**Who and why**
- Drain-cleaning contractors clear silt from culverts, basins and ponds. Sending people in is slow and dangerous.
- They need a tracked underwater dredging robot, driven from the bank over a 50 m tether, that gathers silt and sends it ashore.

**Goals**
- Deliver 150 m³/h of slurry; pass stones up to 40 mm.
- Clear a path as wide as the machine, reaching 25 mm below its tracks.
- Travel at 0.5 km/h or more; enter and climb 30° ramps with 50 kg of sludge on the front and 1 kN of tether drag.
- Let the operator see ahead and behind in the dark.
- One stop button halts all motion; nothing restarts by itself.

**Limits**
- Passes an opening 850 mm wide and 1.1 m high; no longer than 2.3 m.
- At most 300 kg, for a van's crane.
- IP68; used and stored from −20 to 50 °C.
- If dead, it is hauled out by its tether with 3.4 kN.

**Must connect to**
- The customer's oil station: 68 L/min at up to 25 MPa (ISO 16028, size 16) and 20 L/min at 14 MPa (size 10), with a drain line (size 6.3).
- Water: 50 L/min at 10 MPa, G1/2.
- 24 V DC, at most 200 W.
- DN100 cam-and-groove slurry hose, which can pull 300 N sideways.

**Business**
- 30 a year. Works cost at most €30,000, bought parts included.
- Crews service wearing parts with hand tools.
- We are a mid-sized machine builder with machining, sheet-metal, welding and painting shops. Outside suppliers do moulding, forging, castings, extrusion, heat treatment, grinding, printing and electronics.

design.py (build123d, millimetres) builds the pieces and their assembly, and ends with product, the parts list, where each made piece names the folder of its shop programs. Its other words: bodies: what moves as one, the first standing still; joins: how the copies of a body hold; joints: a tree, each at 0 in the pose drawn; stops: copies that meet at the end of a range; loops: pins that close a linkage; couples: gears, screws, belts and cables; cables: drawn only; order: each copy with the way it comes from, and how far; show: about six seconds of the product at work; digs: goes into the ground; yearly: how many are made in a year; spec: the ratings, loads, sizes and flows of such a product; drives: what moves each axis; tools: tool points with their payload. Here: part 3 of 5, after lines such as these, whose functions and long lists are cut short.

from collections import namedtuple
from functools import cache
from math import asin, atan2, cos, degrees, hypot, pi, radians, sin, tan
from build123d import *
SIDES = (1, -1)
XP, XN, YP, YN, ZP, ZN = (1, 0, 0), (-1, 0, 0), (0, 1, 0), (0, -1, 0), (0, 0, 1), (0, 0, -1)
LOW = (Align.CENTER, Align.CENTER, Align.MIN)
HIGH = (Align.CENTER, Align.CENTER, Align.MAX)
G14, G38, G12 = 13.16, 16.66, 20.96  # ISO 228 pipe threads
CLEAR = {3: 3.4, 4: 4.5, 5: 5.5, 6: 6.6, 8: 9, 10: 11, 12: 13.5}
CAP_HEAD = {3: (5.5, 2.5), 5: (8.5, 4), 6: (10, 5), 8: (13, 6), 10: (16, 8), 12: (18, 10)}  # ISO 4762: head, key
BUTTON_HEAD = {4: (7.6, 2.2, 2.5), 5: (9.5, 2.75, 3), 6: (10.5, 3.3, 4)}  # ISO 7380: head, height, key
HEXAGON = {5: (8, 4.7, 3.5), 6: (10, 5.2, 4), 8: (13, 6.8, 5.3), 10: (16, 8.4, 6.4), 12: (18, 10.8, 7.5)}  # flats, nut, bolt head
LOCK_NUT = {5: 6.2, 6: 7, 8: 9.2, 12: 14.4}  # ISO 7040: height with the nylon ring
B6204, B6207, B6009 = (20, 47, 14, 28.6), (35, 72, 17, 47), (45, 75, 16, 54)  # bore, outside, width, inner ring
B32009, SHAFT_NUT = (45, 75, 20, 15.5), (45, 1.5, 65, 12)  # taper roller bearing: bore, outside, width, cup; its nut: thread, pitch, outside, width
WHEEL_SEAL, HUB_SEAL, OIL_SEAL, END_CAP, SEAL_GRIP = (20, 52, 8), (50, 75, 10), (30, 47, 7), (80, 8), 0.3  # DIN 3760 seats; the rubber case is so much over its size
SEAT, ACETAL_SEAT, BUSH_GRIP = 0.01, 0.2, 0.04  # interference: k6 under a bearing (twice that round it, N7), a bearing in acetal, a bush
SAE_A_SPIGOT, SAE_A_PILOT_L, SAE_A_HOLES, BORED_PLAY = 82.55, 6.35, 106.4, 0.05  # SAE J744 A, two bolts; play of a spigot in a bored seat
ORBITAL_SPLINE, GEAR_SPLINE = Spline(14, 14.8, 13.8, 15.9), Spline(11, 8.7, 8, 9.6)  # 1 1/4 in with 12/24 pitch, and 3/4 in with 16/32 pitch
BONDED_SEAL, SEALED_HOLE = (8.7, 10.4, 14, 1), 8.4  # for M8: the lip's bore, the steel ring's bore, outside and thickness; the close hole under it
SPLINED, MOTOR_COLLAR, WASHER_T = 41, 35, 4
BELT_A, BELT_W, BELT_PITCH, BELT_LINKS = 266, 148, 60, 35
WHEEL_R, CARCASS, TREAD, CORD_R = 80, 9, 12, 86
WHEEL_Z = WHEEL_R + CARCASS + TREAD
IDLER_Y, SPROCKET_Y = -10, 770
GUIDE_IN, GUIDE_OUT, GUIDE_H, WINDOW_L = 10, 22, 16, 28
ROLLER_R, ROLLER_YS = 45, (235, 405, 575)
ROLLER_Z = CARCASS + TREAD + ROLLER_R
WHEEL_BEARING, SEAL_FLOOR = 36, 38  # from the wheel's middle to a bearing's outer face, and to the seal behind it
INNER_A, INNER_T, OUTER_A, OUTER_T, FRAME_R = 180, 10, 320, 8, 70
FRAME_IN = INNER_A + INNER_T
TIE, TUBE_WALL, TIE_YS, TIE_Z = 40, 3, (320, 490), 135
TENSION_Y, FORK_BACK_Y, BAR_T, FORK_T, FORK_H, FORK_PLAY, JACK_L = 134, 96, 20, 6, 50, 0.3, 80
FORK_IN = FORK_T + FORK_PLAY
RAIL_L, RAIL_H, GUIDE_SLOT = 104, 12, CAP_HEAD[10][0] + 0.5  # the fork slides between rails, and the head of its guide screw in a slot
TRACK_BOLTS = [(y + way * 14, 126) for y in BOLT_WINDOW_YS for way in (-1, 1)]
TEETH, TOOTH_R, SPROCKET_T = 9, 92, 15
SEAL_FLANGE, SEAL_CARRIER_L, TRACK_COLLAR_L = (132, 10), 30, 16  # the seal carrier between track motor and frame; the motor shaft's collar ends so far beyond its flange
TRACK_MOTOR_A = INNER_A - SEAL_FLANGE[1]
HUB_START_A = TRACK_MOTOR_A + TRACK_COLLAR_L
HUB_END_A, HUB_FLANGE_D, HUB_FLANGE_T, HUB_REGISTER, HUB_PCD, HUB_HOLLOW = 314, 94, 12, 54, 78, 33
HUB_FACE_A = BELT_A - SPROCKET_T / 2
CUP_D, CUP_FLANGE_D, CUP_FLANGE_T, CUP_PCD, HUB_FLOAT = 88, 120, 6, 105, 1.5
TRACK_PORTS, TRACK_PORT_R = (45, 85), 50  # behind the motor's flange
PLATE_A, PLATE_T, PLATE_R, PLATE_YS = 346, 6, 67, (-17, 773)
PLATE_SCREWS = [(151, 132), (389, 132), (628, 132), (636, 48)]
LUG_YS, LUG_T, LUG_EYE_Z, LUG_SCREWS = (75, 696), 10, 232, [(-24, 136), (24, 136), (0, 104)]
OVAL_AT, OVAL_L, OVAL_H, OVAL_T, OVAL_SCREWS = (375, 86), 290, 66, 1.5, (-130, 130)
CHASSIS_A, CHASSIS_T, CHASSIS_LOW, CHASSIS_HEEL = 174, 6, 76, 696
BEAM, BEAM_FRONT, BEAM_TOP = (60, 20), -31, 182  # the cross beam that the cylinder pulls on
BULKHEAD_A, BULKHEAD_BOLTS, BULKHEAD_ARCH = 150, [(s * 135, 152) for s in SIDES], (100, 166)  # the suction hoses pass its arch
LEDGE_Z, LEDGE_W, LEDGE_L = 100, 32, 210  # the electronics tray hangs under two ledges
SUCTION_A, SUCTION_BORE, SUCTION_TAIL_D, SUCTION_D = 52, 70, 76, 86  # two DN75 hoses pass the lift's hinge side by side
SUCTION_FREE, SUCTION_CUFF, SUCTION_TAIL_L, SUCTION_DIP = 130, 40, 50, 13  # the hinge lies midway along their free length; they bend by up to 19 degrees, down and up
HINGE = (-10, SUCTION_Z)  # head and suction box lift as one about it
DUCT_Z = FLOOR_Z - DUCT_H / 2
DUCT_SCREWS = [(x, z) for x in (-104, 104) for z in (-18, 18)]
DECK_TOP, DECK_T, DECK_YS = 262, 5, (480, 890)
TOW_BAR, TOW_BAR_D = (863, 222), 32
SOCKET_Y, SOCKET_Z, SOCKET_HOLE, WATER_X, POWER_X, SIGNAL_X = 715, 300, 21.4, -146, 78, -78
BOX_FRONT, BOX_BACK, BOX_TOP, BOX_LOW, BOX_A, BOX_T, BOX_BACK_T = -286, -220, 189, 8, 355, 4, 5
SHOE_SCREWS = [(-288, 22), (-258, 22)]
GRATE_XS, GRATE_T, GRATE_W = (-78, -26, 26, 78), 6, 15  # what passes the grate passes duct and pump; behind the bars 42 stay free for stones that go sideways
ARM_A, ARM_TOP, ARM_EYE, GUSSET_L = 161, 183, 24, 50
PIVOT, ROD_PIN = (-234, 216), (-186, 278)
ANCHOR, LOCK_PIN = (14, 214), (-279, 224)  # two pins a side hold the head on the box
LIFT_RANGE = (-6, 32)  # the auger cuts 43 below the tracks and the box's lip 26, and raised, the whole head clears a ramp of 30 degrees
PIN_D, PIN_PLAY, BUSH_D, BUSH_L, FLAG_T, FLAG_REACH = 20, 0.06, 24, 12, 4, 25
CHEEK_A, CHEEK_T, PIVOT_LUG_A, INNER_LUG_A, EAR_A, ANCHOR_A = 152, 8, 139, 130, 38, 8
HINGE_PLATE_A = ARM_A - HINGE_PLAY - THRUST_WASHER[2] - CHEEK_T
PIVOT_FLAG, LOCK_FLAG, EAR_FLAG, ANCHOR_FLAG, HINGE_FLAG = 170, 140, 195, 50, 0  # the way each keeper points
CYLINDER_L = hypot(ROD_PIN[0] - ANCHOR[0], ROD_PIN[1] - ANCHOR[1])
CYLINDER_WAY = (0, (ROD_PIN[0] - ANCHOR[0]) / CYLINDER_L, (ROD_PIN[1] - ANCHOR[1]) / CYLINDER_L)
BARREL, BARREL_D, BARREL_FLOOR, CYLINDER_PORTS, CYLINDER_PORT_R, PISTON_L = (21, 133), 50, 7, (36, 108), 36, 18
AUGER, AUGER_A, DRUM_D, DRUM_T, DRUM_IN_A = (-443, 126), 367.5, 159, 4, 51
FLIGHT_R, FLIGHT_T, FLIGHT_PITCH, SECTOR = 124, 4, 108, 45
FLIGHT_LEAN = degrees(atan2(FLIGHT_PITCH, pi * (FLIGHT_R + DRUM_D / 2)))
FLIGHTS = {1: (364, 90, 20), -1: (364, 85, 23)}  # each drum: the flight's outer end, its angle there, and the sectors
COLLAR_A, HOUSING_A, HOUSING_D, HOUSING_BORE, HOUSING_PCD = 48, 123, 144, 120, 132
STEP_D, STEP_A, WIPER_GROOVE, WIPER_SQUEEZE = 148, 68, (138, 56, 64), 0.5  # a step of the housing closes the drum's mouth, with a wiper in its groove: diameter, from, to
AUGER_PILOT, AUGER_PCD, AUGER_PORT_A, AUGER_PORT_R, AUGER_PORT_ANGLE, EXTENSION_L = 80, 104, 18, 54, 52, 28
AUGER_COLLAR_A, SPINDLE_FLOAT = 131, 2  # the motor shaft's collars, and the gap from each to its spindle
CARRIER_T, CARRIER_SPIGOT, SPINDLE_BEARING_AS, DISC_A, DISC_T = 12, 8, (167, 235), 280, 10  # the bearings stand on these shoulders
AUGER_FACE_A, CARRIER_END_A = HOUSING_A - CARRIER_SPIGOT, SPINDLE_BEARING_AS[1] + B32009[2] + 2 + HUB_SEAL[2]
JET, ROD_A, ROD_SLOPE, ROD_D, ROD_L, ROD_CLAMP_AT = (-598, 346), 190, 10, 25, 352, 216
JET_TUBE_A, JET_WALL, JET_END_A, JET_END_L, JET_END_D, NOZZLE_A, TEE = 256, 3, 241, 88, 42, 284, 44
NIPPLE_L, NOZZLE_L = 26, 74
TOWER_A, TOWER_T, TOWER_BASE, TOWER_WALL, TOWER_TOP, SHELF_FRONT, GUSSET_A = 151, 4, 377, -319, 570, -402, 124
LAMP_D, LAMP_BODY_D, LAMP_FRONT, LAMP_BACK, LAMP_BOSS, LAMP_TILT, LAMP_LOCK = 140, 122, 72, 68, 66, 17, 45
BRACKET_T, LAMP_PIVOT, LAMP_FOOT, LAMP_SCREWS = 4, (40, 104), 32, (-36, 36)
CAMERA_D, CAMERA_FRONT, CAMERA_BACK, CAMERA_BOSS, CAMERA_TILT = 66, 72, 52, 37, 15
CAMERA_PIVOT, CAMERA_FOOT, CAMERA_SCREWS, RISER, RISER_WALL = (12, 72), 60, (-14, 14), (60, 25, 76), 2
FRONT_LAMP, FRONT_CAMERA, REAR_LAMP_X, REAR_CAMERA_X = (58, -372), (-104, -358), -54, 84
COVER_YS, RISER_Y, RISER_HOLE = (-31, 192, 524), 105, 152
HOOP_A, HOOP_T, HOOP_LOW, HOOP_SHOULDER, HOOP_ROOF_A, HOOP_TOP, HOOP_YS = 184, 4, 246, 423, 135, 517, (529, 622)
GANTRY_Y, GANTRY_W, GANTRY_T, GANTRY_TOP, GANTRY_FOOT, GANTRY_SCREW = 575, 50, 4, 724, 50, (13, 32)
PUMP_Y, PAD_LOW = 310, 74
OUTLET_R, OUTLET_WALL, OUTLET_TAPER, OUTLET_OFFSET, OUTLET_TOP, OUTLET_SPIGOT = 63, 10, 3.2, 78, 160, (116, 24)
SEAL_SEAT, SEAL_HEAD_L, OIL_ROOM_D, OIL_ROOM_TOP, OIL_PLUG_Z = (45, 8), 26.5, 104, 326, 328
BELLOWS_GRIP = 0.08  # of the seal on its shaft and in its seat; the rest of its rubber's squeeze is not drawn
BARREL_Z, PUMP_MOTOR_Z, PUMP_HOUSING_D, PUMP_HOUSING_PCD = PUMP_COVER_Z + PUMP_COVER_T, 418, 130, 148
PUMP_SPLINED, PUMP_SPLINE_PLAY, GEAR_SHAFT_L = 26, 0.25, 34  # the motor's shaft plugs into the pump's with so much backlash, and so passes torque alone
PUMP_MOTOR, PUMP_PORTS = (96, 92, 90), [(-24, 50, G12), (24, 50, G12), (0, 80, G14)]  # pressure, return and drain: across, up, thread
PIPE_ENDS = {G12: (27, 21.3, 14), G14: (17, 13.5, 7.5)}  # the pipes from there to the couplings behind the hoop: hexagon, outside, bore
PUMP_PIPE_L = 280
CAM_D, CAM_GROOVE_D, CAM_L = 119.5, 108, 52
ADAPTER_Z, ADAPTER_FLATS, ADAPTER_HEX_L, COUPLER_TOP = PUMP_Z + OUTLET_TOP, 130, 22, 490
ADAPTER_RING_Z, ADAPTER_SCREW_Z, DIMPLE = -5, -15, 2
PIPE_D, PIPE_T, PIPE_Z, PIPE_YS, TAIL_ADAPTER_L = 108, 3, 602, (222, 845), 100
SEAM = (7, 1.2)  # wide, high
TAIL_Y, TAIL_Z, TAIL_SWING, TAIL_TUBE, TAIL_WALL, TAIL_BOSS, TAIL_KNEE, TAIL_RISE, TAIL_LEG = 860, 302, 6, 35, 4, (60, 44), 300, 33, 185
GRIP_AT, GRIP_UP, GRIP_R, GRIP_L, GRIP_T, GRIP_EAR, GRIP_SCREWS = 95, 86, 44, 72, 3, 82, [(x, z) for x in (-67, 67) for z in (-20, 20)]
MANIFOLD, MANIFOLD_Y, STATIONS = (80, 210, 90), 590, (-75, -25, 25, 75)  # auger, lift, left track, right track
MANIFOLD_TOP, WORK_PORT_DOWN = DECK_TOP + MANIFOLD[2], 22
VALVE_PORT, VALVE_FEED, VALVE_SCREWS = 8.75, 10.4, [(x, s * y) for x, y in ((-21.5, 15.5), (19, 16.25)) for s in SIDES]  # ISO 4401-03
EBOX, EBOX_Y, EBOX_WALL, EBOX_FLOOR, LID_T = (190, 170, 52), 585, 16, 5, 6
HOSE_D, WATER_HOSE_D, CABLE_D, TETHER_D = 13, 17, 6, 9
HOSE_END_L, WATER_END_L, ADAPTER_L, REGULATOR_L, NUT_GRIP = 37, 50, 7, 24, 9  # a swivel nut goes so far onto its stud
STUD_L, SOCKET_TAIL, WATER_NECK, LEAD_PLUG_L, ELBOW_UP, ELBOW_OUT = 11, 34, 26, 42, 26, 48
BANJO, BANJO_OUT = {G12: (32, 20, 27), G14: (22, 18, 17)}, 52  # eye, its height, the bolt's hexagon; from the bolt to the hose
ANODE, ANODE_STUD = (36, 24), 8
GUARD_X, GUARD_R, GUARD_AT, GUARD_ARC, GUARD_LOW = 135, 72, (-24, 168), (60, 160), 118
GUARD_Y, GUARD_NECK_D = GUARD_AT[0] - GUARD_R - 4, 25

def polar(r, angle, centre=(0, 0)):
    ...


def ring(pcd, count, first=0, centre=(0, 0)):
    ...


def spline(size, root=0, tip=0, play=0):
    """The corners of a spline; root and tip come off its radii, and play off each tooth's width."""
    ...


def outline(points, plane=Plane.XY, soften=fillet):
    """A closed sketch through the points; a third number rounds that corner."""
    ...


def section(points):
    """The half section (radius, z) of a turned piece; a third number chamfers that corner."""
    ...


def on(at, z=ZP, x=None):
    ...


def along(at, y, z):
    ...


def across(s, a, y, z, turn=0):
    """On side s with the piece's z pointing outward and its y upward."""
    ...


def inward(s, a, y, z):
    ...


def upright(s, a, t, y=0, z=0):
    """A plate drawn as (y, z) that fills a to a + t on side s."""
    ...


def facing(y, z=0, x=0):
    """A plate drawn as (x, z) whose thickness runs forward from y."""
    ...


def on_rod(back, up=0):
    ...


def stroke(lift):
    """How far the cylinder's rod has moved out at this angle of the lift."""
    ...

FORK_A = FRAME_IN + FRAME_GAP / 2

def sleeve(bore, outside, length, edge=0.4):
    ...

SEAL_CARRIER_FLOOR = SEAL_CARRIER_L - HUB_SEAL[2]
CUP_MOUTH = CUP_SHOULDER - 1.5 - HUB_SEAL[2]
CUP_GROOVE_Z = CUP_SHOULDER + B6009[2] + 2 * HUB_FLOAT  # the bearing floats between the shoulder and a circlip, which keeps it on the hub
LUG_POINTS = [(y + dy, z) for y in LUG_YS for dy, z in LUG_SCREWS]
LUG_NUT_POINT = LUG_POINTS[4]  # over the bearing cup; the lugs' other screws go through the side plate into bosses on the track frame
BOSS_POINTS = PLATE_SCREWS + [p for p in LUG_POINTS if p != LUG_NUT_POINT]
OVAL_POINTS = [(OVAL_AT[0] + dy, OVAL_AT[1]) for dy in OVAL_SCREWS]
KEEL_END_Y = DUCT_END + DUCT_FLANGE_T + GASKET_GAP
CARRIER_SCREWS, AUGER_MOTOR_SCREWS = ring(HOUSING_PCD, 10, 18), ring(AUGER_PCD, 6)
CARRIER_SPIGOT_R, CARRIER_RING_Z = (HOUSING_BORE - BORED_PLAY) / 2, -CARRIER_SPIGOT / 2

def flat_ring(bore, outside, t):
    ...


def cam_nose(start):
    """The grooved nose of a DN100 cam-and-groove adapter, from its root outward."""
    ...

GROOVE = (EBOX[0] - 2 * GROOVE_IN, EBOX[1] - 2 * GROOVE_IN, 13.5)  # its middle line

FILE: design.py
# ---------------------------------------------------------------- bought parts

def hexagon(flats, start, length, mode=Mode.ADD):
    with BuildSketch(Plane.XY.offset(start)) as sketch:
        RegularPolygon(flats / 2, 6, major_radius=False)
    extrude(sketch.sketch, length, mode=mode)


@cache
def cap_screw(d, length):
    head, key = CAP_HEAD[d]
    with BuildPart() as screw:
        revolve(section([(0, -length), (d / 2, -length, 0.5), (d / 2, 0), (head / 2, 0), (head / 2, d, d / 10), (0, d)]), Axis.Z)
        hexagon(key, 0.45 * d, d, Mode.SUBTRACT)
    return screw.part


@cache
def button_screw(d, length):
    head, high, key = BUTTON_HEAD[d]
    with BuildPart() as screw:
        revolve(section([(0, -length), (d / 2, -length, 0.5), (d / 2, 0), (head / 2, 0), (head / 2, 0.15 * high), (0.43 * head, 0.55 * high), (0.28 * head, high), (0, high)]), Axis.Z)
        hexagon(key, 0.3 * high, high, Mode.SUBTRACT)
    return screw.part

def set_screw(d, length):
    with BuildPart() as screw:
        revolve(section([(0, -length), (d / 2, -length, 0.6), (d / 2, 0, 0.5), (0, 0)]), Axis.Z)
        hexagon(d / 2, -3, 3, Mode.SUBTRACT)
    return screw.part


@cache
def hex_bolt(d, length):
    with BuildPart() as bolt:
        revolve(section([(0, -length), (d / 2, -length, 0.6), (d / 2, 0), (0, 0)]), Axis.Z)
        hexagon(HEXAGON[d][0], 0, HEXAGON[d][2])
    return bolt.part


@cache
def nut(d):
    with BuildPart() as part:
        hexagon(HEXAGON[d][0], 0, HEXAGON[d][1])
        Cylinder(d / 2, 4 * d, mode=Mode.SUBTRACT)
    return part.part


@cache
def lock_nut(d):
    flats, high, _ = HEXAGON[d]
    with BuildPart() as part:
        add(nut(d))
        revolve(section([(d / 2, high), (0.47 * flats, high), (0.4 * flats, LOCK_NUT[d]), (d / 2, LOCK_NUT[d])]), Axis.Z)
    return part.part


def bush(bore, outside, length):
    return sleeve(bore, outside + BUSH_GRIP, length)


def ball_row(size, play=0, mode=Mode.ADD):
    with Locations((0, 0, size[2] / 2)):
        Torus((size[0] + size[1]) / 4, 0.15 * (size[1] - size[0]) + play, mode=mode)


@cache
def inner_ring(size):
    """With its row of balls, which runs in the outer ring's groove."""
    with BuildPart() as part:
        add(flat_ring(size[0], size[3], size[2]))
        ball_row(size)
    return part.part


@cache
def outer_ring(size):
    """With its seals, which stand back from the faces."""
    _, outside, wide, inner = size
    lip = outside / 2 - (outside - inner) / 5
    with BuildPart() as part:
        revolve(section([(inner / 2 + 0.1, 0.4), (lip, 0.4), (lip, 0), (outside / 2, 0, 0.5), (outside / 2, wide, 0.5), (lip, wide), (lip, wide - 0.4), (inner / 2 + 0.1, wide - 0.4)]), Axis.Z)
        ball_row(size, 0.1, Mode.SUBTRACT)
    return part.part


@cache
def lip_seal(size):
    bore, outside, wide = size[0], size[1] + SEAL_GRIP, size[2]
    with BuildPart() as part:
        revolve(section([(bore / 2 + 1, 0), (bore / 2, 2), (bore / 2 + 1.5, wide), (outside / 2, wide), (outside / 2, 0), (outside / 2 - 2, 0), (outside / 2 - 2, wide - 2), (bore / 2 + 3.5, wide - 2), (bore / 2 + 3, 0)]), Axis.Z)
    return part.part


@cache
def twin_seal(size):
    """Two sprung lips back to back, with grease between: the outer one closes against the water, the inner one keeps the grease in."""
    bore, case, wide = size[0] / 2, (size[1] + SEAL_GRIP) / 2, size[2]
    half = [(bore, 1.5), (bore + 1, 0), (bore + 3, 0), (bore + 3.5, wide / 2 - 1), (case - 2, wide / 2 - 1), (case - 2, 0), (case, 0)]
    with BuildPart() as part:
        revolve(section([(bore + 1.2, wide / 2), *half, *((r, wide - z) for r, z in half[::-1])]), Axis.Z)
    return part.part


def bonded_lip():
    """The rubber in a bonded seal's steel ring, before it is pressed flat; a thin web centres it on the screw."""
    bore, outside, _, t = BONDED_SEAL
    with BuildPart() as lip:
        revolve(section([(4, t / 2 - 0.1), (bore / 2, t / 2 - 0.1), (bore / 2, -0.15), (outside / 2, 0), (outside / 2, t), (bore / 2, t + 0.15), (bore / 2, t / 2 + 0.1), (4, t / 2 + 0.1)]), Axis.Z)
    return lip.part


def drum_wiper():
    """Its lip leans toward the drum's mouth: sand from there presses it shut, and rinsing water from inside lifts it."""
    (floor, start, stop), lip, back = WIPER_GROOVE, DRUM_D / 2 - DRUM_T + WIPER_SQUEEZE, STEP_D / 2
    with BuildPart() as wiper:
        revolve(section([(floor / 2, start), (back - 2, start), (back - 1.5, start + 3), (back + 0.5, start - 1), (lip, start - 1), (back, start + 5), (back, stop), (floor / 2, stop)]), Axis.Z)
    return wiper.part


def suction_tail():
    """Serrated, with a plain end for welding; its tip is z = 0."""
    r = SUCTION_TAIL_D / 2
    barbs = [p for z in range(0, SUCTION_CUFF, 10) for p in ((r - 1, z), (r, z + 6), (r, z + 10))]
    with BuildPart() as tail:
        revolve(section([(SUCTION_BORE / 2, 0), *barbs[:-1], (r, SUCTION_TAIL_L), (SUCTION_BORE / 2, SUCTION_TAIL_L)]), Axis.Z)
    return tail.part


def suction_clamp():
    """A band with a tangent bolt, whose head points along +y."""
    bore, wide = SUCTION_D - 1.2, 22
    with BuildPart() as clamp:
        with Locations((bore / 2 + 5, 0)):
            Box(16, 30, wide)
        with Locations(on((bore / 2 + 7, 15, 0), YP)):
            add(hex_bolt(8, 45))
        Cylinder(bore / 2 + 1, wide)
        Cylinder(bore / 2, wide, mode=Mode.SUBTRACT)
    return clamp.part


def end_cap():
    r, wide = (END_CAP[0] + SEAL_GRIP) / 2, END_CAP[1]
    with BuildPart() as cap:
        revolve(section([(0, wide), (r, wide, 0.5), (r, 0, 0.5), (r - 2, 0), (r - 2, wide - 2), (0, wide - 2)]), Axis.Z)
    return cap.part


def circlip(bore, outside, wide, gap):
    with BuildPart() as clip:
        add(flat_ring(bore, outside, wide))
        with Locations((outside / 2, 0)):
            Box(outside, gap, 3 * wide, mode=Mode.SUBTRACT)
    return clip.part


def taper_cup():
    """Its back is z = 0."""
    with BuildPart() as cup:
        revolve(section([(32, 0), (B32009[1] / 2, 0, 0.5), (B32009[1] / 2, B32009[3]), (35.8, B32009[3])]), Axis.Z)
    return cup.part


def taper_cone():
    """With its rollers and cage."""
    with BuildPart() as cone:
        revolve(section([(B32009[0] / 2, 0), (27, 0), (27, 1), (32.1, 1), (35.7, B32009[3]), (29, 17), (29, B32009[2]), (B32009[0] / 2, B32009[2])]), Axis.Z)
    return cone.part


def shaft_nut():
    d, _, outside, wide = SHAFT_NUT
    with BuildPart() as part:
        revolve(section([(d / 2, 0), (28, 0), (outside / 2, 2.5), (outside / 2, wide, 0.5), (d / 2, wide)]), Axis.Z)
        with PolarLocations(outside / 2, 4):
            Box(5, 6, 3 * wide, mode=Mode.SUBTRACT)
    return part.part


def anode():
    with BuildPart() as part:
        revolve(section([(0, -ANODE_STUD), (3, -ANODE_STUD, 0.5), (3, 0), (ANODE[0] / 2, 0), (ANODE[0] / 2, ANODE[1], 3), (0, ANODE[1])]), Axis.Z)
        hexagon(8, ANODE[1] - 6, 6, Mode.SUBTRACT)
    return part.part


@cache
def o_ring(bore, cord):
    with BuildPart() as part:
        Torus((bore + cord) / 2, cord / 2)
    return part.part


def lid_ring():
    with BuildPart() as part:
        with BuildSketch(mode=Mode.PRIVATE) as line:
            RectangleRounded(*GROOVE)
        path = line.sketch.face().outer_wire()
        with BuildSketch(Plane(path @ 0, z_dir=path % 0)):
            Circle(1.5)
        sweep(path=path)
    return part.part


@cache
def parallel_key(length, width, high):
    with BuildPart() as key:
        with BuildSketch():
            SlotOverall(length, width)
        extrude(amount=high)
    return key.part


def belt_place(run):
    """On the belt's inner face, so far along its cord from the top of the sprocket toward the front; z points out of the loop."""
    span = SPROCKET_Y - IDLER_Y
    run %= 2 * span + 2 * pi * CORD_R
    for start, turn, way in ((SPROCKET_Y, 90, -1), (IDLER_Y, 270, 1)):
        if run <= span + pi * CORD_R:
            angle = turn + degrees(max(run - span, 0) / CORD_R)
            return on((0, *polar(WHEEL_R, angle, (start + way * min(run, span), 0))), (0, *polar(1, angle)), XP)
        run -= span + pi * CORD_R


def track_belt():
    """Zigzag lugs outside; a window for the sprocket and a pair of guide lugs at each pitch."""
    span, pitch, edge = SPROCKET_Y - IDLER_Y, (2 * (SPROCKET_Y - IDLER_Y) + 2 * pi * CORD_R) / BELT_LINKS, BELT_W / 2 - 0.5
    zigzag = [(14, -9), (24, -19), (36, -19), (44, -9), (54, -9), (62, -17), (edge, -17), (edge, 7), (64, 7), (56, 17), (42, 17), (34, 7), (26, 7), (20, 13), (14, 13)]
    with BuildPart() as link:
        extrude(outline(zigzag, Plane.XY.offset(CARCASS - 4)), TREAD + 4)
        extrude(outline([(GUIDE_IN, 2), (GUIDE_IN + 2, -GUIDE_H), (GUIDE_OUT - 4, -GUIDE_H), (GUIDE_OUT, 2)], Plane.XZ), 9, both=True)
        mirror(about=Plane.YZ)
        with Locations((0, 2, CARCASS - 3)):
            Box(30, 16, TREAD - 1, align=LOW)
    with BuildPart() as belt:
        with BuildSketch(Plane.YZ):
            with Locations(((IDLER_Y + SPROCKET_Y) / 2, 0)):
                SlotCenterToCenter(span, 2 * (WHEEL_R + CARCASS))
                SlotCenterToCenter(span, 2 * WHEEL_R, mode=Mode.SUBTRACT)
        extrude(amount=BELT_W / 2, both=True)
        with Locations([belt_place(k * pitch) for k in range(BELT_LINKS)]):
            Box(2 * GUIDE_IN - 1, WINDOW_L, 30, mode=Mode.SUBTRACT)
        add([belt_place((k + 0.5) * pitch) * solid for k in range(BELT_LINKS) for solid in link.part.solids()])
        with BuildSketch(Plane.YZ):
            with Locations(((IDLER_Y + SPROCKET_Y) / 2, 0)):
                SlotCenterToCenter(span, 2 * WHEEL_Z + 20)
                SlotCenterToCenter(span, 2 * WHEEL_Z, mode=Mode.SUBTRACT)
        extrude(amount=BELT_W, both=True, mode=Mode.SUBTRACT)
    return belt.part


def ports(places, d, deep):
    with Locations(places):
        Cylinder(d / 2, deep, align=HIGH, mode=Mode.SUBTRACT)


def sae_flange(t, hole):
    with BuildSketch() as sketch:
        add(outline([(0, -54, 44), (SAE_A_HOLES / 2 + 24, 0, 13), (0, 54, 44), (-SAE_A_HOLES / 2 - 24, 0, 13)]))
        Circle(47)
        with Locations(ring(SAE_A_HOLES, 2)):
            Circle(hole / 2, mode=Mode.SUBTRACT)
    extrude(sketch.sketch, -t)


SHAFT_ROOM = MOTOR_COLLAR / 2 + 0.1


def track_motor():
    with BuildPart() as motor:
        sae_flange(15, CLEAR[12])
        revolve(section([(SAE_A_SPIGOT / 2, SAE_A_PILOT_L, 0.5), (SAE_A_SPIGOT / 2, 0), (40, 0), (40, -100), (46, -100), (46, -152, 2), (38, -152), (38, -163, 3), (0, -163), (0, SAE_A_PILOT_L)]), Axis.Z)
        ports([Pos(0, 0, SAE_A_PILOT_L)], 2 * SHAFT_ROOM, 60 + SAE_A_PILOT_L)
        with Locations((0, TRACK_PORT_R - 14, -sum(TRACK_PORTS) / 2)):
            Box(40, 28, 72)
        ports([on((0, TRACK_PORT_R, -z), YP) for z in TRACK_PORTS], G12, 16)
    return motor.part


def splined_end(start):
    extrude(outline(spline(ORBITAL_SPLINE, 0.3, 0.2, 0.08), Plane.XY.offset(start)), SPLINED - 2)


TRACK_SHAFT_END = TRACK_COLLAR_L + SPLINED - 2


def track_motor_shaft():
    with BuildPart() as shaft:
        with Locations((0, 0, -59.5)):
            Cylinder(MOTOR_COLLAR / 2, 59.5 + TRACK_COLLAR_L, align=LOW)
        splined_end(TRACK_COLLAR_L)
        ports([Pos(0, 0, TRACK_SHAFT_END)], 8, 22)
    return shaft.part


ROTOR, ROTOR_PLAY = (50, 20), 0.1  # each motor locates its own shaft; its gear and thrust bearings are drawn as one collar: diameter, width
AUGER_MOTOR_THREADS = [((*p, AUGER_FACE_A), (*p, AUGER_FACE_A - 17)) for p in AUGER_MOTOR_SCREWS]


def auger_motor():  # a dual-shaft orbital motor, as sold for spreaders and sweepers, bolted by its one flange
    face = AUGER_FACE_A
    with BuildPart() as motor:
        revolve(section([(SHAFT_ROOM, face + 7), (AUGER_PILOT / 2, face + 7, 0.5), (AUGER_PILOT / 2, face), (59, face, 1), (59, face - 20), (45, face - 20), (45, 40), (AUGER_PORT_R, 40),
                         (AUGER_PORT_R, -40), (47, -40), (47, -96, 3), (32, -96), (32, -face, 2), (SHAFT_ROOM, -face)]), Axis.Z)
        Cylinder(ROTOR[0] / 2 + ROTOR_PLAY, ROTOR[1] + 2 * ROTOR_PLAY, mode=Mode.SUBTRACT)
        ports([Pos(a) for a, _ in AUGER_MOTOR_THREADS], 8, 19)
        ports([on((AUGER_PORT_R, 0, s * AUGER_PORT_A), XP) for s in SIDES], G14, 14)
    return motor.part


def auger_motor_shaft():
    with BuildPart() as shaft:
        Cylinder(MOTOR_COLLAR / 2, AUGER_COLLAR_A, align=LOW)
        splined_end(AUGER_COLLAR_A)
        mirror(about=Plane.XY)
        Cylinder(ROTOR[0] / 2, ROTOR[1])
    return shaft.part


GEAR_JOURNAL, GEAR_Z = 22, -24


def pump_motor():
    """Its shaft points along +z."""
    w, deep, high = PUMP_MOTOR
    with BuildPart() as motor:
        sae_flange(12, CLEAR[10])
        Cylinder(SAE_A_SPIGOT / 2, SAE_A_PILOT_L, align=LOW)
        with BuildSketch():
            RectangleRounded(w - 10, deep, 12)
        extrude(amount=-high)
        ports([Pos(0, 0, SAE_A_PILOT_L)], GEAR_JOURNAL + 0.2, 51)
        with Locations((0, 0, GEAR_Z)):
            Cylinder(ROTOR[0] / 2 + ROTOR_PLAY, ROTOR[1] + 2 * ROTOR_PLAY, mode=Mode.SUBTRACT)
        for x, up, port in PUMP_PORTS:
            ports([on((x, -deep / 2, -up), YN)], port, 14)
    return motor.part


def pump_motor_shaft():
    with BuildPart() as shaft:
        with Locations((0, 0, -43.5)):
            Cylinder(GEAR_JOURNAL / 2, 50, align=LOW)
        with Locations((0, 0, GEAR_Z)):
            Cylinder(ROTOR[0] / 2, ROTOR[1])
        extrude(outline(spline(GEAR_SPLINE, 0.4, 0.3, PUMP_SPLINE_PLAY)), GEAR_SHAFT_L)
    return shaft.part


def seal_head():
    """Carbide face, bellows and spring of the mechanical seal."""
    length, bore = SEAL_HEAD_L, (OIL_SEAL[0] - BELLOWS_GRIP) / 2
    coils = [p for z in range(6, int(length) - 3, 4) for p in ((20, z), (22, z + 1), (22, z + 2), (20, z + 3))]
    with BuildPart() as head:
        revolve(section([(16, 0), (21, 0), (21, 5), *coils, (22, length - 2), (22, length), (bore, length), (bore, length - 8), (16, length - 8)]), Axis.Z)
    return head.part


STROKE = [round(stroke(lift), 1) for lift in LIFT_RANGE[::-1]]
PISTON_AT = BARREL[0] + BARREL_FLOOR - STROKE[0]
CYLINDER_PORT_PLACES = [on((s * CYLINDER_PORT_R, 0, z), (s, 0, 0), YP) for s, z in zip(SIDES, CYLINDER_PORTS)]


def cylinder_barrel():
    floor, top = PISTON_AT + STROKE[0], PISTON_AT + PISTON_L + STROKE[1]
    with BuildPart() as barrel:
        revolve(section([(0, BARREL[0]), (BARREL_D / 2, BARREL[0], 2), (BARREL_D / 2, BARREL[1], 2), (10.05, BARREL[1]), (10.05, top), (20, top), (20, floor), (0, floor)]), Axis.Z)
        with BuildSketch(Plane.YZ):
            Circle(18)
            with Locations((0, BARREL[0] / 2)):
                Rectangle(36, BARREL[0])
            Circle(BUSH_D / 2, mode=Mode.SUBTRACT)
        extrude(amount=ANCHOR_A - 1, both=True)
        with Locations(CYLINDER_PORT_PLACES):
            Cylinder(11, 14, align=HIGH)
        ports(CYLINDER_PORT_PLACES, G14, 12)
    return barrel.part


def cylinder_rod():
    """Its origin is the rod pin."""
    piston = PISTON_AT + PISTON_L - CYLINDER_L
    with BuildPart() as rod:
        revolve(section([(0, -13), (10, -13), (10, piston), (19.95, piston), (19.95, piston - PISTON_L), (0, piston - PISTON_L)]), Axis.Z)
        Cylinder(17, 2 * EAR_A - 4, rotation=(0, 90, 0))
        Cylinder(BUSH_D / 2, 2 * EAR_A, rotation=(0, 90, 0), mode=Mode.SUBTRACT)
    return rod.part


VALVE_H, VALVE_TOP = 42, 84


def valve():
    with BuildPart() as part:
        Box(68, 46, VALVE_H, align=LOW)
        with Locations([on((s * 34, 0, 23), (s, 0, 0)) for s in SIDES]):
            Cylinder(21.5, 54, align=LOW)
            Cylinder(13, 68, align=LOW)
        with Locations((0, 0, VALVE_H)):
            Box(28, 44, VALVE_TOP - VALVE_H, align=LOW)
        with Locations([(*p, 0) for p in VALVE_SCREWS]):
            Cylinder(CLEAR[5] / 2, VALVE_H, align=LOW, mode=Mode.SUBTRACT)
        ports([on((*p, 0), ZN) for p in ((VALVE_PORT, 0), (-VALVE_PORT, 0), (0, VALVE_FEED), (0, -VALVE_FEED))], 6.5, 12)
    return part.part


def port_stem(d, flats, high=8):
    Cylinder(d / 2, STUD_L, align=HIGH)
    hexagon(flats, 0, high)


@cache
def port_adapter(port, flats, length, neck=0, bore=6):
    """A stud for the port, a neck, a hexagon and a stud for a swivel nut."""
    with BuildPart() as part:
        with Locations((0, 0, -STUD_L)):
            Cylinder(port / 2, length + 2 * STUD_L, align=LOW)
        if neck:
            Cylinder(flats / 2 - 0.5, neck, align=LOW)
        hexagon(flats, neck, length - neck)
        Cylinder(bore / 2, 3 * (length + STUD_L), mode=Mode.SUBTRACT)
    return part.part


@cache
def hose_end(port, flats, hose_d, length):
    """Swaged on its hose, with a swivel nut whose mouth is z = 0."""
    neck, ferrule = port / 2 - 1, hose_d / 2 + 2.5
    with BuildPart() as part:
        hexagon(flats, 0, 13)
        revolve(section([(0, 13), (neck, 13), (neck, 15), (ferrule, 15, 1), (ferrule, length, 1), (0, length)]), Axis.Z)
        Cylinder(port / 2, NUT_GRIP, align=LOW, mode=Mode.SUBTRACT)
        Cylinder(port / 2 - 4, 3 * length, mode=Mode.SUBTRACT)
    return part.part


@cache
def banjo(port):
    """Swaged on its hose, which leaves along +x."""
    eye, high, _ = BANJO[port]
    with BuildPart() as part:
        Cylinder(eye / 2, high, align=LOW)
        with Locations(on((BANJO_OUT, 0, high / 2), XN)):
            Cylinder(5, BANJO_OUT, align=LOW)
            Cylinder(HOSE_D / 2 + 2, 24, align=LOW)
            Cylinder(2.5, BANJO_OUT, align=LOW, mode=Mode.SUBTRACT)
        Cylinder(port / 2 + 0.1, high, align=LOW, mode=Mode.SUBTRACT)
    return part.part


@cache
def banjo_bolt(port):
    _, high, flats = BANJO[port]
    with BuildPart() as bolt:
        Cylinder(port / 2, high + STUD_L, align=HIGH)
        hexagon(flats, 0, 7)
        with Locations((0, 0, -high / 2)):
            Cylinder(port / 2 - 3.5, high + STUD_L, align=HIGH, mode=Mode.SUBTRACT)
            Cylinder(2.5, port + 1, rotation=(0, 90, 0), mode=Mode.SUBTRACT)
    return bolt.part


@cache
def pump_pipe(port):
    """Pushed in from behind the hoop, and screwed into the motor by its hexagon."""
    flats, outside, bore = PIPE_ENDS[port]
    with BuildPart() as part:
        revolve(section([(bore / 2, -STUD_L), (port / 2, -STUD_L), (port / 2, 0), (flats / 2, 0), (flats / 2, 5, 1), (outside / 2, 5), (outside / 2, PUMP_PIPE_L),
                         (port / 2, PUMP_PIPE_L), (port / 2, PUMP_PIPE_L + STUD_L), (bore / 2, PUMP_PIPE_L + STUD_L)]), Axis.Z)
        hexagon(flats, PUMP_PIPE_L - 10, 10)
        Cylinder(bore / 2, PUMP_PIPE_L, align=LOW, mode=Mode.SUBTRACT)
    return part.part


@cache
def hose_elbow(thread, flats, up, out, bend=12, swivel=None):
    """The hose leaves along +x. swivel is a nut above the adapter: flats, start and length."""
    with BuildPart() as part:
        port_stem(thread, flats, 7 if swivel else up - 14)
        if swivel:
            Cylinder(flats / 2 - 1, swivel[1], align=LOW)
            hexagon(*swivel)
        with BuildLine(Plane.XZ) as line:
            FilletPolyline((0, -11), (0, up), (out, up), radius=bend)
        with BuildSketch(Plane.XY.offset(-11)):
            Circle(6)
        sweep(path=line.wire())
        with Locations(on((out, 0, up), XN)):
            Cylinder(9.5, 26, align=LOW)
        with BuildSketch(Plane.XY.offset(-11)):
            Circle(3.5)
        sweep(path=line.wire(), mode=Mode.SUBTRACT)
    return part.part


def coupling_nose(d, bore, length):
    """The grooved plug half of a quick coupling."""
    r = d / 2
    return Solid.revolve(section([(bore / 2, 0), (r, 0), (r, length - 30), (r - 3, length - 28), (r - 3, length - 16), (r - 5, length - 14), (r - 3, length - 11), (r - 3, length, 1), (bore / 2, length)]), 360, Axis.Z)


def elbow_coupling():
    with BuildPart() as part:
        add(hose_elbow(G14, 19, ELBOW_UP, ELBOW_OUT))
        add(on((ELBOW_OUT, 0, ELBOW_UP), XP) * coupling_nose(24, 7, 52))
    return part.part


@cache
def quick_coupling(port, flats):
    bore = PIPE_ENDS[port][2]
    with BuildPart() as part:
        hexagon(flats, 0, 28)
        add(Pos(0, 0, 28) * coupling_nose(flats - 4, bore, 36))
        Cylinder(bore / 2, 28, align=LOW, mode=Mode.SUBTRACT)
        Cylinder(port / 2, STUD_L + 3, align=LOW, mode=Mode.SUBTRACT)
    return part.part


def bulkhead_socket(d, bore, neck, tail=()):
    """Its threaded neck passes a plate; the hose or cable leaves along -z."""
    with BuildPart() as part:
        revolve(section([*(tail or [(bore / 2, -neck)]), (G12 / 2, -neck), (G12 / 2, 0), (d / 2, 0), (d / 2, 34, 1), (bore / 2, 34)]), Axis.Z)
        hexagon(d, 0, 8)
        Cylinder(bore / 2, 20, mode=Mode.SUBTRACT)
    return part.part


def tether_socket():
    """Its lead's free end is fed through nut and plate, then wired and potted in its tail."""
    return bulkhead_socket(28, TETHER_D, 18, [(TETHER_D / 2, -SOCKET_TAIL), (9, -SOCKET_TAIL, 1), (9, -18)])


def bulkhead_nut():
    with BuildPart() as part:
        hexagon(27, 0, 7)
        Cylinder(G12 / 2, 20, mode=Mode.SUBTRACT)
    return part.part


@cache
def plug(thread, head):
    with BuildPart() as part:
        revolve(section([(0, -11), (thread / 2, -11, 0.8), (thread / 2, 0), (head / 2, 0), (head / 2, 4, 1), (0, 4)]), Axis.Z)
        hexagon(8 if thread > G14 else 6, -3, 8, Mode.SUBTRACT)
    return part.part


def hub_cap():
    with BuildPart() as cap:
        revolve(section([(0, 0), (HUB_HOLLOW / 2 - 3, 0), (HUB_HOLLOW / 2 - 3, -10), (HUB_HOLLOW / 2 + 0.5, -10, 0.6), (HUB_HOLLOW / 2 + 0.5, 0), (20, 0), (20, 3, 1), (0, 3)]), Axis.Z)
    return cap.part


def grommet(bore, hole, neck):
    r = hole / 2
    with BuildPart() as part:
        revolve(section([(bore / 2, 2), (r + 3, 2, 1), (r + 3, 0), (r, 0), (r, -neck), (r + 1.2, -neck), (r + 1.2, -neck - 2, 1), (bore / 2, -neck - 2)]), Axis.Z)
    return part.part


def pipe_grommet(port):
    return grommet(PIPE_ENDS[port][1], PIPE_ENDS[port][0] + 1, DECK_T)


def box_socket(d, flats, cable_d):
    """Its wires go on to a plug on the board."""
    with BuildPart() as part:
        with Locations((0, 0, -8)):
            Cylinder(d / 2, 25, align=LOW)
        hexagon(flats, 0, 5)
        Cylinder(cable_d / 2, 60, mode=Mode.SUBTRACT)
    return part.part


def lead_plug(d, cable_d):
    """Moulded on its lead, with a locking sleeve. Its origin is the socket's."""
    r = d / 2
    with BuildPart() as part:
        revolve(section([(r, 7), (r + 1.8, 7, 0.5), (r + 1.8, 26, 1), (r, 26), (cable_d / 2 + 1, LEAD_PLUG_L), (cable_d / 2, LEAD_PLUG_L), (cable_d / 2, 17), (r, 17)]), Axis.Z)
    return part.part


def guard_line():
    """From in front of the bulkhead, up and over it."""
    arc = [(GUARD_X, *polar(GUARD_R, a, GUARD_AT)) for a in range(GUARD_ARC[1], GUARD_ARC[0] - 1, -20)]
    return Edge.make_spline([(GUARD_X, GUARD_Y, GUARD_LOW), *arc], [ZP, (0, *polar(1, GUARD_ARC[0] - 90))], scale=False)


def hose_guard():
    """Ribbed sleeve that grips the lift hose."""
    line, ribs, neck, bore = guard_line(), 16, GUARD_NECK_D / 2, HOSE_D / 2 + 0.5

    def hoops(places):
        return [Plane(line @ u, x_dir=XP, z_dir=line % u) * Wire.make_circle(r) for u, r in places]
    with BuildPart() as guard:
        add(Solid.make_loft(hoops([((k + share) / ribs, r) for k in range(ribs) for share, r in ((0, neck), (0.15, 15), (0.85, 15))] + [(1, neck)]), ruled=True))
        add(Solid.make_loft(hoops([(k / ribs, bore) for k in range(ribs + 1)]), ruled=True), mode=Mode.SUBTRACT)
        add(Pos(GUARD_X, GUARD_Y, GUARD_LOW - 10) * flat_ring(2 * bore, 2 * neck, 10))
    return guard.part


def nozzle_nipple():
    with BuildPart() as part:
        port_stem(G14, 22, 10)
        with Locations((0, 0, 10)):
            Cylinder(14, NIPPLE_L - 10, align=LOW)
        Cylinder(3.5, 3 * NIPPLE_L, mode=Mode.SUBTRACT)
    return part.part


def nozzle():
    with BuildPart() as part:
        revolve(section([(3.5, 0), (21, 0, 1.5), (21, 22), (14, NOZZLE_L, 1.5), (5, NOZZLE_L), (1, NOZZLE_L - 8), (3.5, NOZZLE_L - 14)]), Axis.Z)
        with Locations([Rot(0, 0, a) * Pos(21.6, 0, 22) * Rot(0, -6, 0) for a in range(0, 360, 36)]):
            Cylinder(2, 40, align=LOW, mode=Mode.SUBTRACT)
    return part.part


def lamp_body():
    """It shines along +z; its origin is the pivot, which runs along x."""
    r, body, bezel = LAMP_D / 2, LAMP_BODY_D / 2, LAMP_FRONT - 34
    with BuildPart() as lamp:
        revolve(section([(0, -LAMP_BACK), (body - 7, -LAMP_BACK, 2), (body - 7, bezel), (r, bezel, 2), (r, LAMP_FRONT, 2), (r - 16, LAMP_FRONT), (r - 20, LAMP_FRONT - 6), (r - 18, LAMP_FRONT - 6), (r - 18, LAMP_FRONT - 10), (0, LAMP_FRONT - 10)]), Axis.Z)
        with BuildSketch(Plane.XY.offset(2 - LAMP_BACK)):
            with PolarLocations(body - 4, 28):
                Rectangle(10, 5.5)
        extrude(amount=LAMP_BACK - 2 + bezel)
        with BuildSketch(Plane.XY.offset(bezel)):
            with PolarLocations(r, 16, 11.25):
                Rectangle(3, 4)
        extrude(amount=28, mode=Mode.SUBTRACT)
        Cylinder(11, 2 * LAMP_BOSS, rotation=(0, 90, 0))
        with Locations((0, 0, -LAMP_BACK)):
            Box(12, 56, 6)
        with Locations([(0, s * 22, -LAMP_BACK - 3) for s in SIDES]):
            Cylinder(4, 3, align=HIGH)  # the screws of the bar on its back
        with Locations(on((0, 8 - body, 24 - LAMP_BACK), YN)):
            Cylinder(9, 30, align=LOW)
        with BuildSketch(Plane((0, -body - 12, 24 - LAMP_BACK), XP, YN)):
            RegularPolygon(12, 6, major_radius=False)  # the gland's nut
        extrude(amount=7)
        with Locations(Rot(0, 0, LAMP_LOCK) * on((r - 1, 0, bezel + 12), XP)):
            Cylinder(3.5, 4, align=LOW)  # the screw that locks the bezel
        ports([on((s * LAMP_BOSS, 0, 0), (s, 0, 0)) for s in SIDES], 8, 12)
    return lamp.part


def lamp_lens():
    with BuildPart() as lens:
        Cylinder(LAMP_D / 2 - 18, 4, align=LOW)
        with Locations([(*p, 4) for p in ring(74, 9) + ring(30, 3, 30)]):
            Cone(10, 5, 2, align=LOW)
    return lens.part


def camera_body():
    r = CAMERA_D / 2
    with BuildPart() as camera:
        revolve(section([(0, -CAMERA_BACK - 26), (7, -CAMERA_BACK - 26, 1), (7, -CAMERA_BACK - 12), (12, -CAMERA_BACK - 12, 1), (12, -CAMERA_BACK), (r - 8, -CAMERA_BACK, 2), (r - 8, 8 - CAMERA_BACK), (r, 8 - CAMERA_BACK, 2),
                         (r, CAMERA_FRONT, 1.5), (r - 7, CAMERA_FRONT), (r - 7, CAMERA_FRONT - 7), (0, CAMERA_FRONT - 7)]), Axis.Z)
        with BuildSketch(Plane.XY.offset(-22)):
            Circle(r + 3.5)
            Circle(r + 2, mode=Mode.SUBTRACT)
            with Locations((0, 12 - r)):
                Rectangle(3 * r, 2 * r, mode=Mode.SUBTRACT)
        extrude(amount=CAMERA_FRONT + 42)  # the visor
        with Locations([Rot(0, 0, a) * on((0, r - 1, 0), YP) for a in (-40, 40)]):
            Cylinder(4, 7, align=LOW)
        Cylinder(9, 2 * CAMERA_BOSS, rotation=(0, 90, 0))
        ports([on((s * CAMERA_BOSS, 0, 0), (s, 0, 0)) for s in SIDES], 6, 10)
    return camera.part


def camera_glass():
    with BuildPart() as glass:
        Cylinder(CAMERA_D / 2 - 7, 4, align=LOW)
    return glass.part


COUPLER_Z = ADAPTER_Z + ADAPTER_HEX_L + 2


def cam_coupler():  # its cams in the groove and its gasket are not drawn
    """With its two levers closed, and their pull rings."""
    r, seat, top = CAM_D / 2 + 0.2, CAM_L - 2, COUPLER_TOP - COUPLER_Z
    with BuildPart() as part:
        revolve(section([(r, 0, 1), (r + 9, 0, 2), (r + 9, 10, 2), (r + 6, 10), (r + 6, seat - 2), (r + 9, seat - 2, 2), (r + 9, seat + 8, 2), (r, seat + 10), (r, top - 4), (PIPE_D / 2, top),
                         (PIPE_D / 2 - PIPE_T, top), (PIPE_D / 2 - PIPE_T, seat), (r, seat)]), Axis.Z)
        for way in (0, 180):
            with Locations(Rot(0, 0, way)):
                add(Solid.extrude(outline([(r + 3, 10), (r + 22, 16, 6), (r + 22, 34, 6), (r + 3, 42)], Plane.XZ.offset(-13)), (0, -26, 0)))
                add(Solid.extrude(outline([(r + 12, 20), (r + 24, 22, 4), (r + 18, 60, 20), (r + 14, top + 6, 3), (r + 5, top + 6, 3), (r + 11, 58)], Plane.XZ.offset(-7)), (0, -14, 0)))
                with Locations(on((r + 17, 0, top - 14), (1, 0, 0.35))):
                    Torus(17, 1.8)
    return part.part


def pipe_elbow():
    bend = PIPE_Z - COUPLER_TOP
    with BuildPart() as elbow:
        with BuildSketch() as end:
            Circle(PIPE_D / 2)
            Circle(PIPE_D / 2 - PIPE_T, mode=Mode.SUBTRACT)
        revolve(axis=Axis((0, bend, 0), XN), revolution_arc=90)
        extrude(elbow.faces().sort_by(Axis.Y)[-1], PIPE_YS[0] - RISER_Y - bend)
        with BuildSketch(Plane.YZ):  # the bead of the butt weld to the pipe is drawn on the elbow
            with Locations((PIPE_YS[0] - RISER_Y - SEAM[0] / 2, bend + PIPE_D / 2 - 0.5)):
                Ellipse(SEAM[0] / 2 - 0.1, SEAM[1] + 0.5)
        revolve(axis=Axis((0, 0, bend), YP))
    return elbow.part


def hose_adapter():
    with BuildPart() as part:
        revolve(section([(PIPE_D / 2 - PIPE_T, 0), (PIPE_D / 2, 0), (PIPE_D / 2, 18), (62, 22), (62, TAIL_ADAPTER_L - CAM_L), *cam_nose(TAIL_ADAPTER_L - CAM_L)]), Axis.Z)
    return part.part


# ---------------------------------------------------------------- where the copies lie; left side (+x) first

def flight_places(s):
    end, angle, count = FLIGHTS[s]
    places = []
    for k in range(count):
        turn, lean = angle - (k + 0.5) * SECTOR, radians(FLIGHT_LEAN)
        out, way = Vector(0, *polar(1, turn)), Vector(s * sin(lean), *polar(cos(lean), turn + 90))
        places.append(on((s * (end - (k + 0.5) * FLIGHT_PITCH * SECTOR / 360), *AUGER), out.cross(way), out))
    return places


def screws(place, points, z, way=ZP):
    """Screws at points of a placed piece, their heads bearing at its height z."""
    return [place * on((*p, z), way) for p in points]


def tilted(mounts, pivot, tilt):
    """The front unit looks forward and the rear one back, both a little downward."""
    return [mount * Pos(0, *pivot) * Rot(0, 0, turn) * on((0, 0, 0), (0, *polar(1, 180 + tilt)), XP) for mount, turn in zip(mounts, (0, 180))]


WHEELS = [(s, y, z) for s in SIDES for y, z in [(IDLER_Y, WHEEL_Z), *((y, ROLLER_Z) for y in ROLLER_YS)]]
IDLERS, ROLLERS = [w for w in WHEELS if w[1] == IDLER_Y], [w for w in WHEELS if w[1] != IDLER_Y]
DRIVE = (SPROCKET_Y, WHEEL_Z)
PORT_WAY = (0, *polar(1, AUGER_PORT_ANGLE))
AUGER_PLACE, BARREL_PLACE = on((0, *AUGER), XP, PORT_WAY), on((0, *ANCHOR), CYLINDER_WAY, XN)
CARRIERS = [on((s * HOUSING_A, *AUGER), (s, 0, 0), PORT_WAY) for s in SIDES]
ROD_WAY = Vector(0, *polar(1, -ROD_SLOPE))
SUCTION_WAY = Vector(0, *polar(1, 180 + SUCTION_DIP))
CUFFS = [on(Vector(s * SUCTION_A, *HINGE) + way * SUCTION_FREE / 2, way, XP) for way in (Vector(YP), SUCTION_WAY) for s in SIDES]  # at the duct wall, then at the box
TRACK_MOTORS = [across(s, TRACK_MOTOR_A, *DRIVE) for s in SIDES]
KEEPERS = [on((x, *at), (s, 0, 0), (0, *polar(1, way))) for s, x, at, way in
           [*((s, s * (CHEEK_A + CHEEK_T), PIVOT, PIVOT_FLAG) for s in SIDES), *((-s, s * INNER_LUG_A, LOCK_PIN, LOCK_FLAG) for s in SIDES),
            (1, ANCHOR_A + CHEEK_T, ANCHOR, ANCHOR_FLAG), (1, EAR_A + CHEEK_T, ROD_PIN, EAR_FLAG), *((-s, s * HINGE_PLATE_A, HINGE, HINGE_FLAG) for s in SIDES)]]
JET_CAPS = [along((s * ROD_A, *JET), -ROD_WAY, XP) for s in SIDES]

ROD_CAPS = [along((s * ROD_A, *on_rod(ROD_CLAMP_AT)), (s, 0, 0), ROD_WAY) for s in SIDES]
NIPPLES = [on((x, JET[0], JET[1] - drop), ZN) for x, drop in ((NOZZLE_A, JET_END_D / 2), (0, TEE / 2 + 4), (-NOZZLE_A, JET_END_D / 2))]
LAMP_MOUNTS = [Pos(*FRONT_LAMP, TOWER_TOP), Pos(REAR_LAMP_X, GANTRY_Y, GANTRY_TOP)]
CAMERA_MOUNTS = [Pos(*FRONT_CAMERA, TOWER_TOP + RISER[1]), Pos(REAR_CAMERA_X, GANTRY_Y, GANTRY_TOP + RISER[1])]
LAMPS, CAMERAS = tilted(LAMP_MOUNTS, LAMP_PIVOT, LAMP_TILT), tilted(CAMERA_MOUNTS, CAMERA_PIVOT, CAMERA_TILT)
PUMP, PUMP_MOTOR_PLACE, RISER_FOOT = Pos(0, PUMP_Y, 0), on((0, PUMP_Y, PUMP_MOTOR_Z), ZN, XP), Pos(0, RISER_Y, ADAPTER_Z)
TAIL = Pos(0, TAIL_Y, TAIL_Z) * Rot(0, 0, -TAIL_SWING)
LEG = TAIL * along((0, TAIL_KNEE, 0), (0, *polar(1, TAIL_RISE + 90)), (0, *polar(1, TAIL_RISE)))
GRIP = LEG * Pos(0, GRIP_UP, GRIP_AT)
MANIFOLD_PLACE, EBOX_PLACE = Pos(0, MANIFOLD_Y, MANIFOLD_TOP), Pos(0, EBOX_Y, LEDGE_Z)
WORK_PORT_Z = MANIFOLD_TOP - WORK_PORT_DOWN
WORK_PORTS = [(across(s, MANIFOLD[0] / 2, MANIFOLD_Y + y, WORK_PORT_Z), REGULATOR_L if y == STATIONS[1] else ADAPTER_L) for s in SIDES for y in STATIONS]  # with the length of what stands in each
AUGER_PORTS = [AUGER_PLACE * on((AUGER_PORT_R, 0, s * AUGER_PORT_A), XP, ZP) for s in SIDES]
BASE_PORT, ROD_PORT = (BARREL_PLACE * place for place in CYLINDER_PORT_PLACES)
MOTOR_PORTS = [on((s * (TRACK_MOTOR_A - back), SPROCKET_Y, WHEEL_Z + TRACK_PORT_R), ZP, YN) for s in SIDES for back in TRACK_PORTS]
*PUMP_PIPES, DRAIN_PIPE = (on((x, PUMP_Y + PUMP_MOTOR[1] / 2, PUMP_MOTOR_Z + up), YP) for x, up, _ in PUMP_PORTS)
PIPE_GROMMET = Pos(0, 0, HOOP_YS[1] - PUMP_Y - PUMP_MOTOR[1] / 2)
WATER_END = on((WATER_X, SOCKET_Y + DECK_T - WATER_NECK + NUT_GRIP, SOCKET_Z), YN)
SET_SCREW_R = OUTLET_SPIGOT[0] / 2 - DIMPLE - 0.54 + 10  # its tip seats in the cone of the dimple

AT = {
    "Inner frame": [upright(s, INNER_A, INNER_T) for s in SIDES],
    "Outer frame": [upright(s, OUTER_A, OUTER_T) for s in SIDES],
    "Track tie": [across(s, FRAME_IN, y, TIE_Z) for s in SIDES for y in TIE_YS],
    "Tension plate": [on((s * FORK_A, TENSION_Y + BAR_T, WHEEL_Z), YN, (s, 0, 0)) for s in SIDES],
    "Guide rail": [upright(s, a, FORK_T, TENSION_Y - RAIL_L / 2, WHEEL_Z + up * ((FORK_H + RAIL_H) / 2 + FORK_PLAY)) for s in SIDES for a in (FRAME_IN, OUTER_A - FORK_T) for up in SIDES],
    "Fork bar": [facing(FORK_BACK_Y, WHEEL_Z, s * FORK_A) for s in SIDES],
    "Fork leg": [upright(s, a, FORK_T, IDLER_Y, WHEEL_Z) for s in SIDES for a in (FRAME_IN + FORK_PLAY, OUTER_A - FORK_IN)],
    "Tension bolt": [on((s * BELT_A, FORK_BACK_Y + JACK_L, WHEEL_Z), YP) for s in SIDES],
    "Tension nut": [on((s * BELT_A, TENSION_Y + BAR_T, WHEEL_Z), YP) for s in SIDES],
    "Idler": [across(s, BELT_A, y, z) for s, y, z in IDLERS],
    "Roller": [across(s, BELT_A, y, z) for s, y, z in ROLLERS],
    "Wheel bearing": [way(s, BELT_A + out * (WHEEL_BEARING - B6204[2]), y, z) for s, y, z in WHEELS for way, out in ((inward, -1), (across, 1))],
    "Wheel circlip": [way(s, BELT_A + out * WHEEL_BEARING, y, z) for s, y, z in WHEELS for way, out in ((inward, -1), (across, 1))],
    "Wheel seal": [way(s, BELT_A + out * SEAL_FLOOR, y, z) for s, y, z in WHEELS for way, out in ((inward, -1), (across, 1))],
    "Idler screw": [across(s, OUTER_A + OUTER_T, y, z) for s, y, z in IDLERS],
    "Guide screw": [inward(s, FRAME_IN + FORK_PLAY, y, z) for s, y, z in IDLERS],
    "Roller screw": [way(s, a, y, z) for s, y, z in ROLLERS for way, a in ((inward, INNER_A), (across, OUTER_A + OUTER_T))],
    "Sprocket": [upright(s, HUB_FACE_A, SPROCKET_T, *DRIVE) * Rot(0, 0, 90) for s in SIDES],
    "Sprocket hub": [across(s, HUB_START_A, *DRIVE, 90) for s in SIDES],
    "Sprocket screw": [p for s in SIDES for p in screws(across(s, HUB_FACE_A, *DRIVE, 90), ring(HUB_PCD, 6), SPROCKET_T)],
    "Bearing cup": [across(s, OUTER_A + OUTER_T, *DRIVE) for s in SIDES],
    "Cup screw": [p for s in SIDES for p in screws(across(s, OUTER_A + OUTER_T, *DRIVE), ring(CUP_PCD, 4), CUP_FLANGE_T)],
    "Hub bearing": [across(s, HUB_END_A - B6009[2], *DRIVE) for s in SIDES],
    "Cup circlip": [across(s, OUTER_A + OUTER_T + CUP_GROOVE_Z, *DRIVE) for s in SIDES],
    "End cap": [across(s, OUTER_A + OUTER_T + CUP_FLANGE_T - END_CAP[1], *DRIVE) for s in SIDES],
    "Hub seal": [across(s, OUTER_A + OUTER_T + CUP_MOUTH, *DRIVE) for s in SIDES] + [across(s, CARRIER_END_A - HUB_SEAL[2], *AUGER) for s in SIDES]
    + [p * Pos(0, 0, SEAL_CARRIER_FLOOR) for p in TRACK_MOTORS],
    "Seal carrier": TRACK_MOTORS,
    "Motor ring": [p * Pos(0, 0, 0.8) for p in (PUMP_MOTOR_PLACE, *TRACK_MOTORS)],
    "Track motor": TRACK_MOTORS,
    "Track motor shaft": [across(s, TRACK_MOTOR_A, *DRIVE, 90) for s in SIDES],
    "Track motor screw": [inward(s, TRACK_MOTOR_A - 15, *p) for s in SIDES for p in ring(SAE_A_HOLES, 2, 0, DRIVE)],
    "Track motor nut": [across(s, FRAME_IN, *p) for s in SIDES for p in ring(SAE_A_HOLES, 2, 0, DRIVE)],
    "Motor banjo": MOTOR_PORTS,
    "Motor banjo bolt": [p * Pos(0, 0, BANJO[G12][1]) for p in MOTOR_PORTS],
    "Track belt": [Pos(s * BELT_A, 0, WHEEL_Z) for s in SIDES],
    "Side plate": [upright(s, PLATE_A, PLATE_T) for s in SIDES],
    "Plate boss": [across(s, OUTER_A + OUTER_T, *p) for s in SIDES for p in BOSS_POINTS],
    "Plate screw": [across(s, PLATE_A + PLATE_T, *p) for s in SIDES for p in PLATE_SCREWS],
    "Name plate": [upright(s, PLATE_A + PLATE_T, OVAL_T, *OVAL_AT) for s in SIDES],
    "Name plate screw": [across(s, PLATE_A + PLATE_T + OVAL_T, *p) for s in SIDES for p in OVAL_POINTS],
    "Lifting lug": [upright(s, PLATE_A + PLATE_T, LUG_T, y) for s in SIDES for y in LUG_YS],
    "Lug screw": [across(s, PLATE_A + PLATE_T + LUG_T, *p) for s in SIDES for p in LUG_POINTS],
    "Lug nut": [inward(s, PLATE_A, *LUG_NUT_POINT) for s in SIDES],
    "Track bolt": [across(s, FRAME_IN, *p) for s in SIDES for p in TRACK_BOLTS],
    "Track nut": [inward(s, CHASSIS_A, *p) for s in SIDES for p in TRACK_BOLTS],

    "Chassis side": [upright(s, CHASSIS_A, CHASSIS_T) for s in SIDES],
    "Tow bar screw": [across(s, INNER_A + 2.5, *TOW_BAR) for s in SIDES],
    "Tow bar washer": [across(s, INNER_A, *TOW_BAR) for s in SIDES],
    "Socket plate": [facing(SOCKET_Y + DECK_T, SOCKET_Z, x) for x in (WATER_X, POWER_X, SIGNAL_X)],
    "Socket nut": [on((x, SOCKET_Y, SOCKET_Z), YN) for x in (WATER_X, POWER_X, SIGNAL_X)],
    "Anchor lug": [upright(s, ANCHOR_A, CHEEK_T) for s in SIDES],
    "Hinge plate": [upright(s, HINGE_PLATE_A, CHEEK_T) for s in SIDES],
    "Thrust washer": [across(s, HINGE_PLATE_A + CHEEK_T, *HINGE) for s in SIDES],
    "Beam gusset": [on((0, BEAM_FRONT + CHEEK_T * (s > 0), 0), (0, -s, 0), (s, 0, 0)) for s in SIDES],
    "Tray ledge": [EBOX_PLACE * Rot(0, 0, turn) for turn in (0, 180)],
    "Suction tail": CUFFS,
    "Suction cuff": CUFFS,
    "Suction clamp": [p * on((0, 0, SUCTION_CUFF / 2), (0, 0, s * way), (s, 0, 0)) for p, s, way in zip(CUFFS, SIDES * 2, (1, 1, -1, -1))],  # their bolts are driven from below
    "Bulkhead washer": [on((x, BEAM_FRONT - CHASSIS_T, z), YN) for x, z in BULKHEAD_BOLTS],
    "Bulkhead bolt": [on((x, BEAM_FRONT - CHASSIS_T - 1.6, z), YN) for x, z in BULKHEAD_BOLTS],
    "Duct screw": [on((x, KEEL_END_Y + CHASSIS_T, DUCT_Z + z), YP) for x, z in DUCT_SCREWS],

    "Box end": [upright(s, BOX_A, BOX_T) for s in SIDES],
    "Shoe screw": [across(s, BOX_A + BOX_T, *p) for s in SIDES for p in SHOE_SCREWS],
    "Shoe nut": [inward(s, BOX_A - BOX_T, *p) for s in SIDES for p in SHOE_SCREWS],
    "Grate bar": [upright(1, x - GRATE_T / 2, GRATE_T) for x in GRATE_XS],
    "Box arm": [upright(s, ARM_A, BUSH_L) for s in SIDES],
    "Box gusset": [on((s * (ARM_A + BUSH_L), BOX_BACK, ARM_TOP if s > 0 else BOX_TOP), (0, 0, s), (s, 0, 0)) for s in SIDES],
    "Box outlet": [p * Pos(0, 0, SUCTION_TAIL_L) for p in CUFFS[2:]],
    "Pivot lug": [upright(s, PIVOT_LUG_A, BUSH_L) for s in SIDES],
    "Bush": [across(s, ARM_A, *HINGE) for s in SIDES] + [across(1, -BUSH_L / 2, *ANCHOR)] + [across(s, EAR_A - BUSH_L - 3, *ROD_PIN) for s in SIDES],

    "Cheek": [upright(s, CHEEK_A, CHEEK_T) for s in SIDES],
    "Inner lug": [upright(s, INNER_LUG_A, CHEEK_T) for s in SIDES],
    "Ear": [upright(s, EAR_A, CHEEK_T) for s in SIDES],
    "Pivot pin": KEEPERS[:5],
    "Lift pin": KEEPERS[6:],
    "Pin keeper": KEEPERS,
    "Keeper screw": [p * Pos(FLAG_REACH, 0, FLAG_T) for p in KEEPERS[:6]],
    "Keeper bolt": [p * Pos(FLAG_REACH, 0, FLAG_T) for p in KEEPERS[6:]],

    "Carrier ring": [c * Pos(0, 0, CARRIER_RING_Z) for c in CARRIERS],
    "Carrier screw": [p for c in CARRIERS for p in screws(c, CARRIER_SCREWS, CARRIER_T)],
    "Screw seal": screws(CARRIERS[0], AUGER_MOTOR_SCREWS, CARRIER_T),
    "Auger motor screw": screws(CARRIERS[0], AUGER_MOTOR_SCREWS, CARRIER_T + BONDED_SEAL[3]),
    "Drum wiper": [across(s, 0, *AUGER) for s in SIDES],
    "Port extension": AUGER_PORTS,
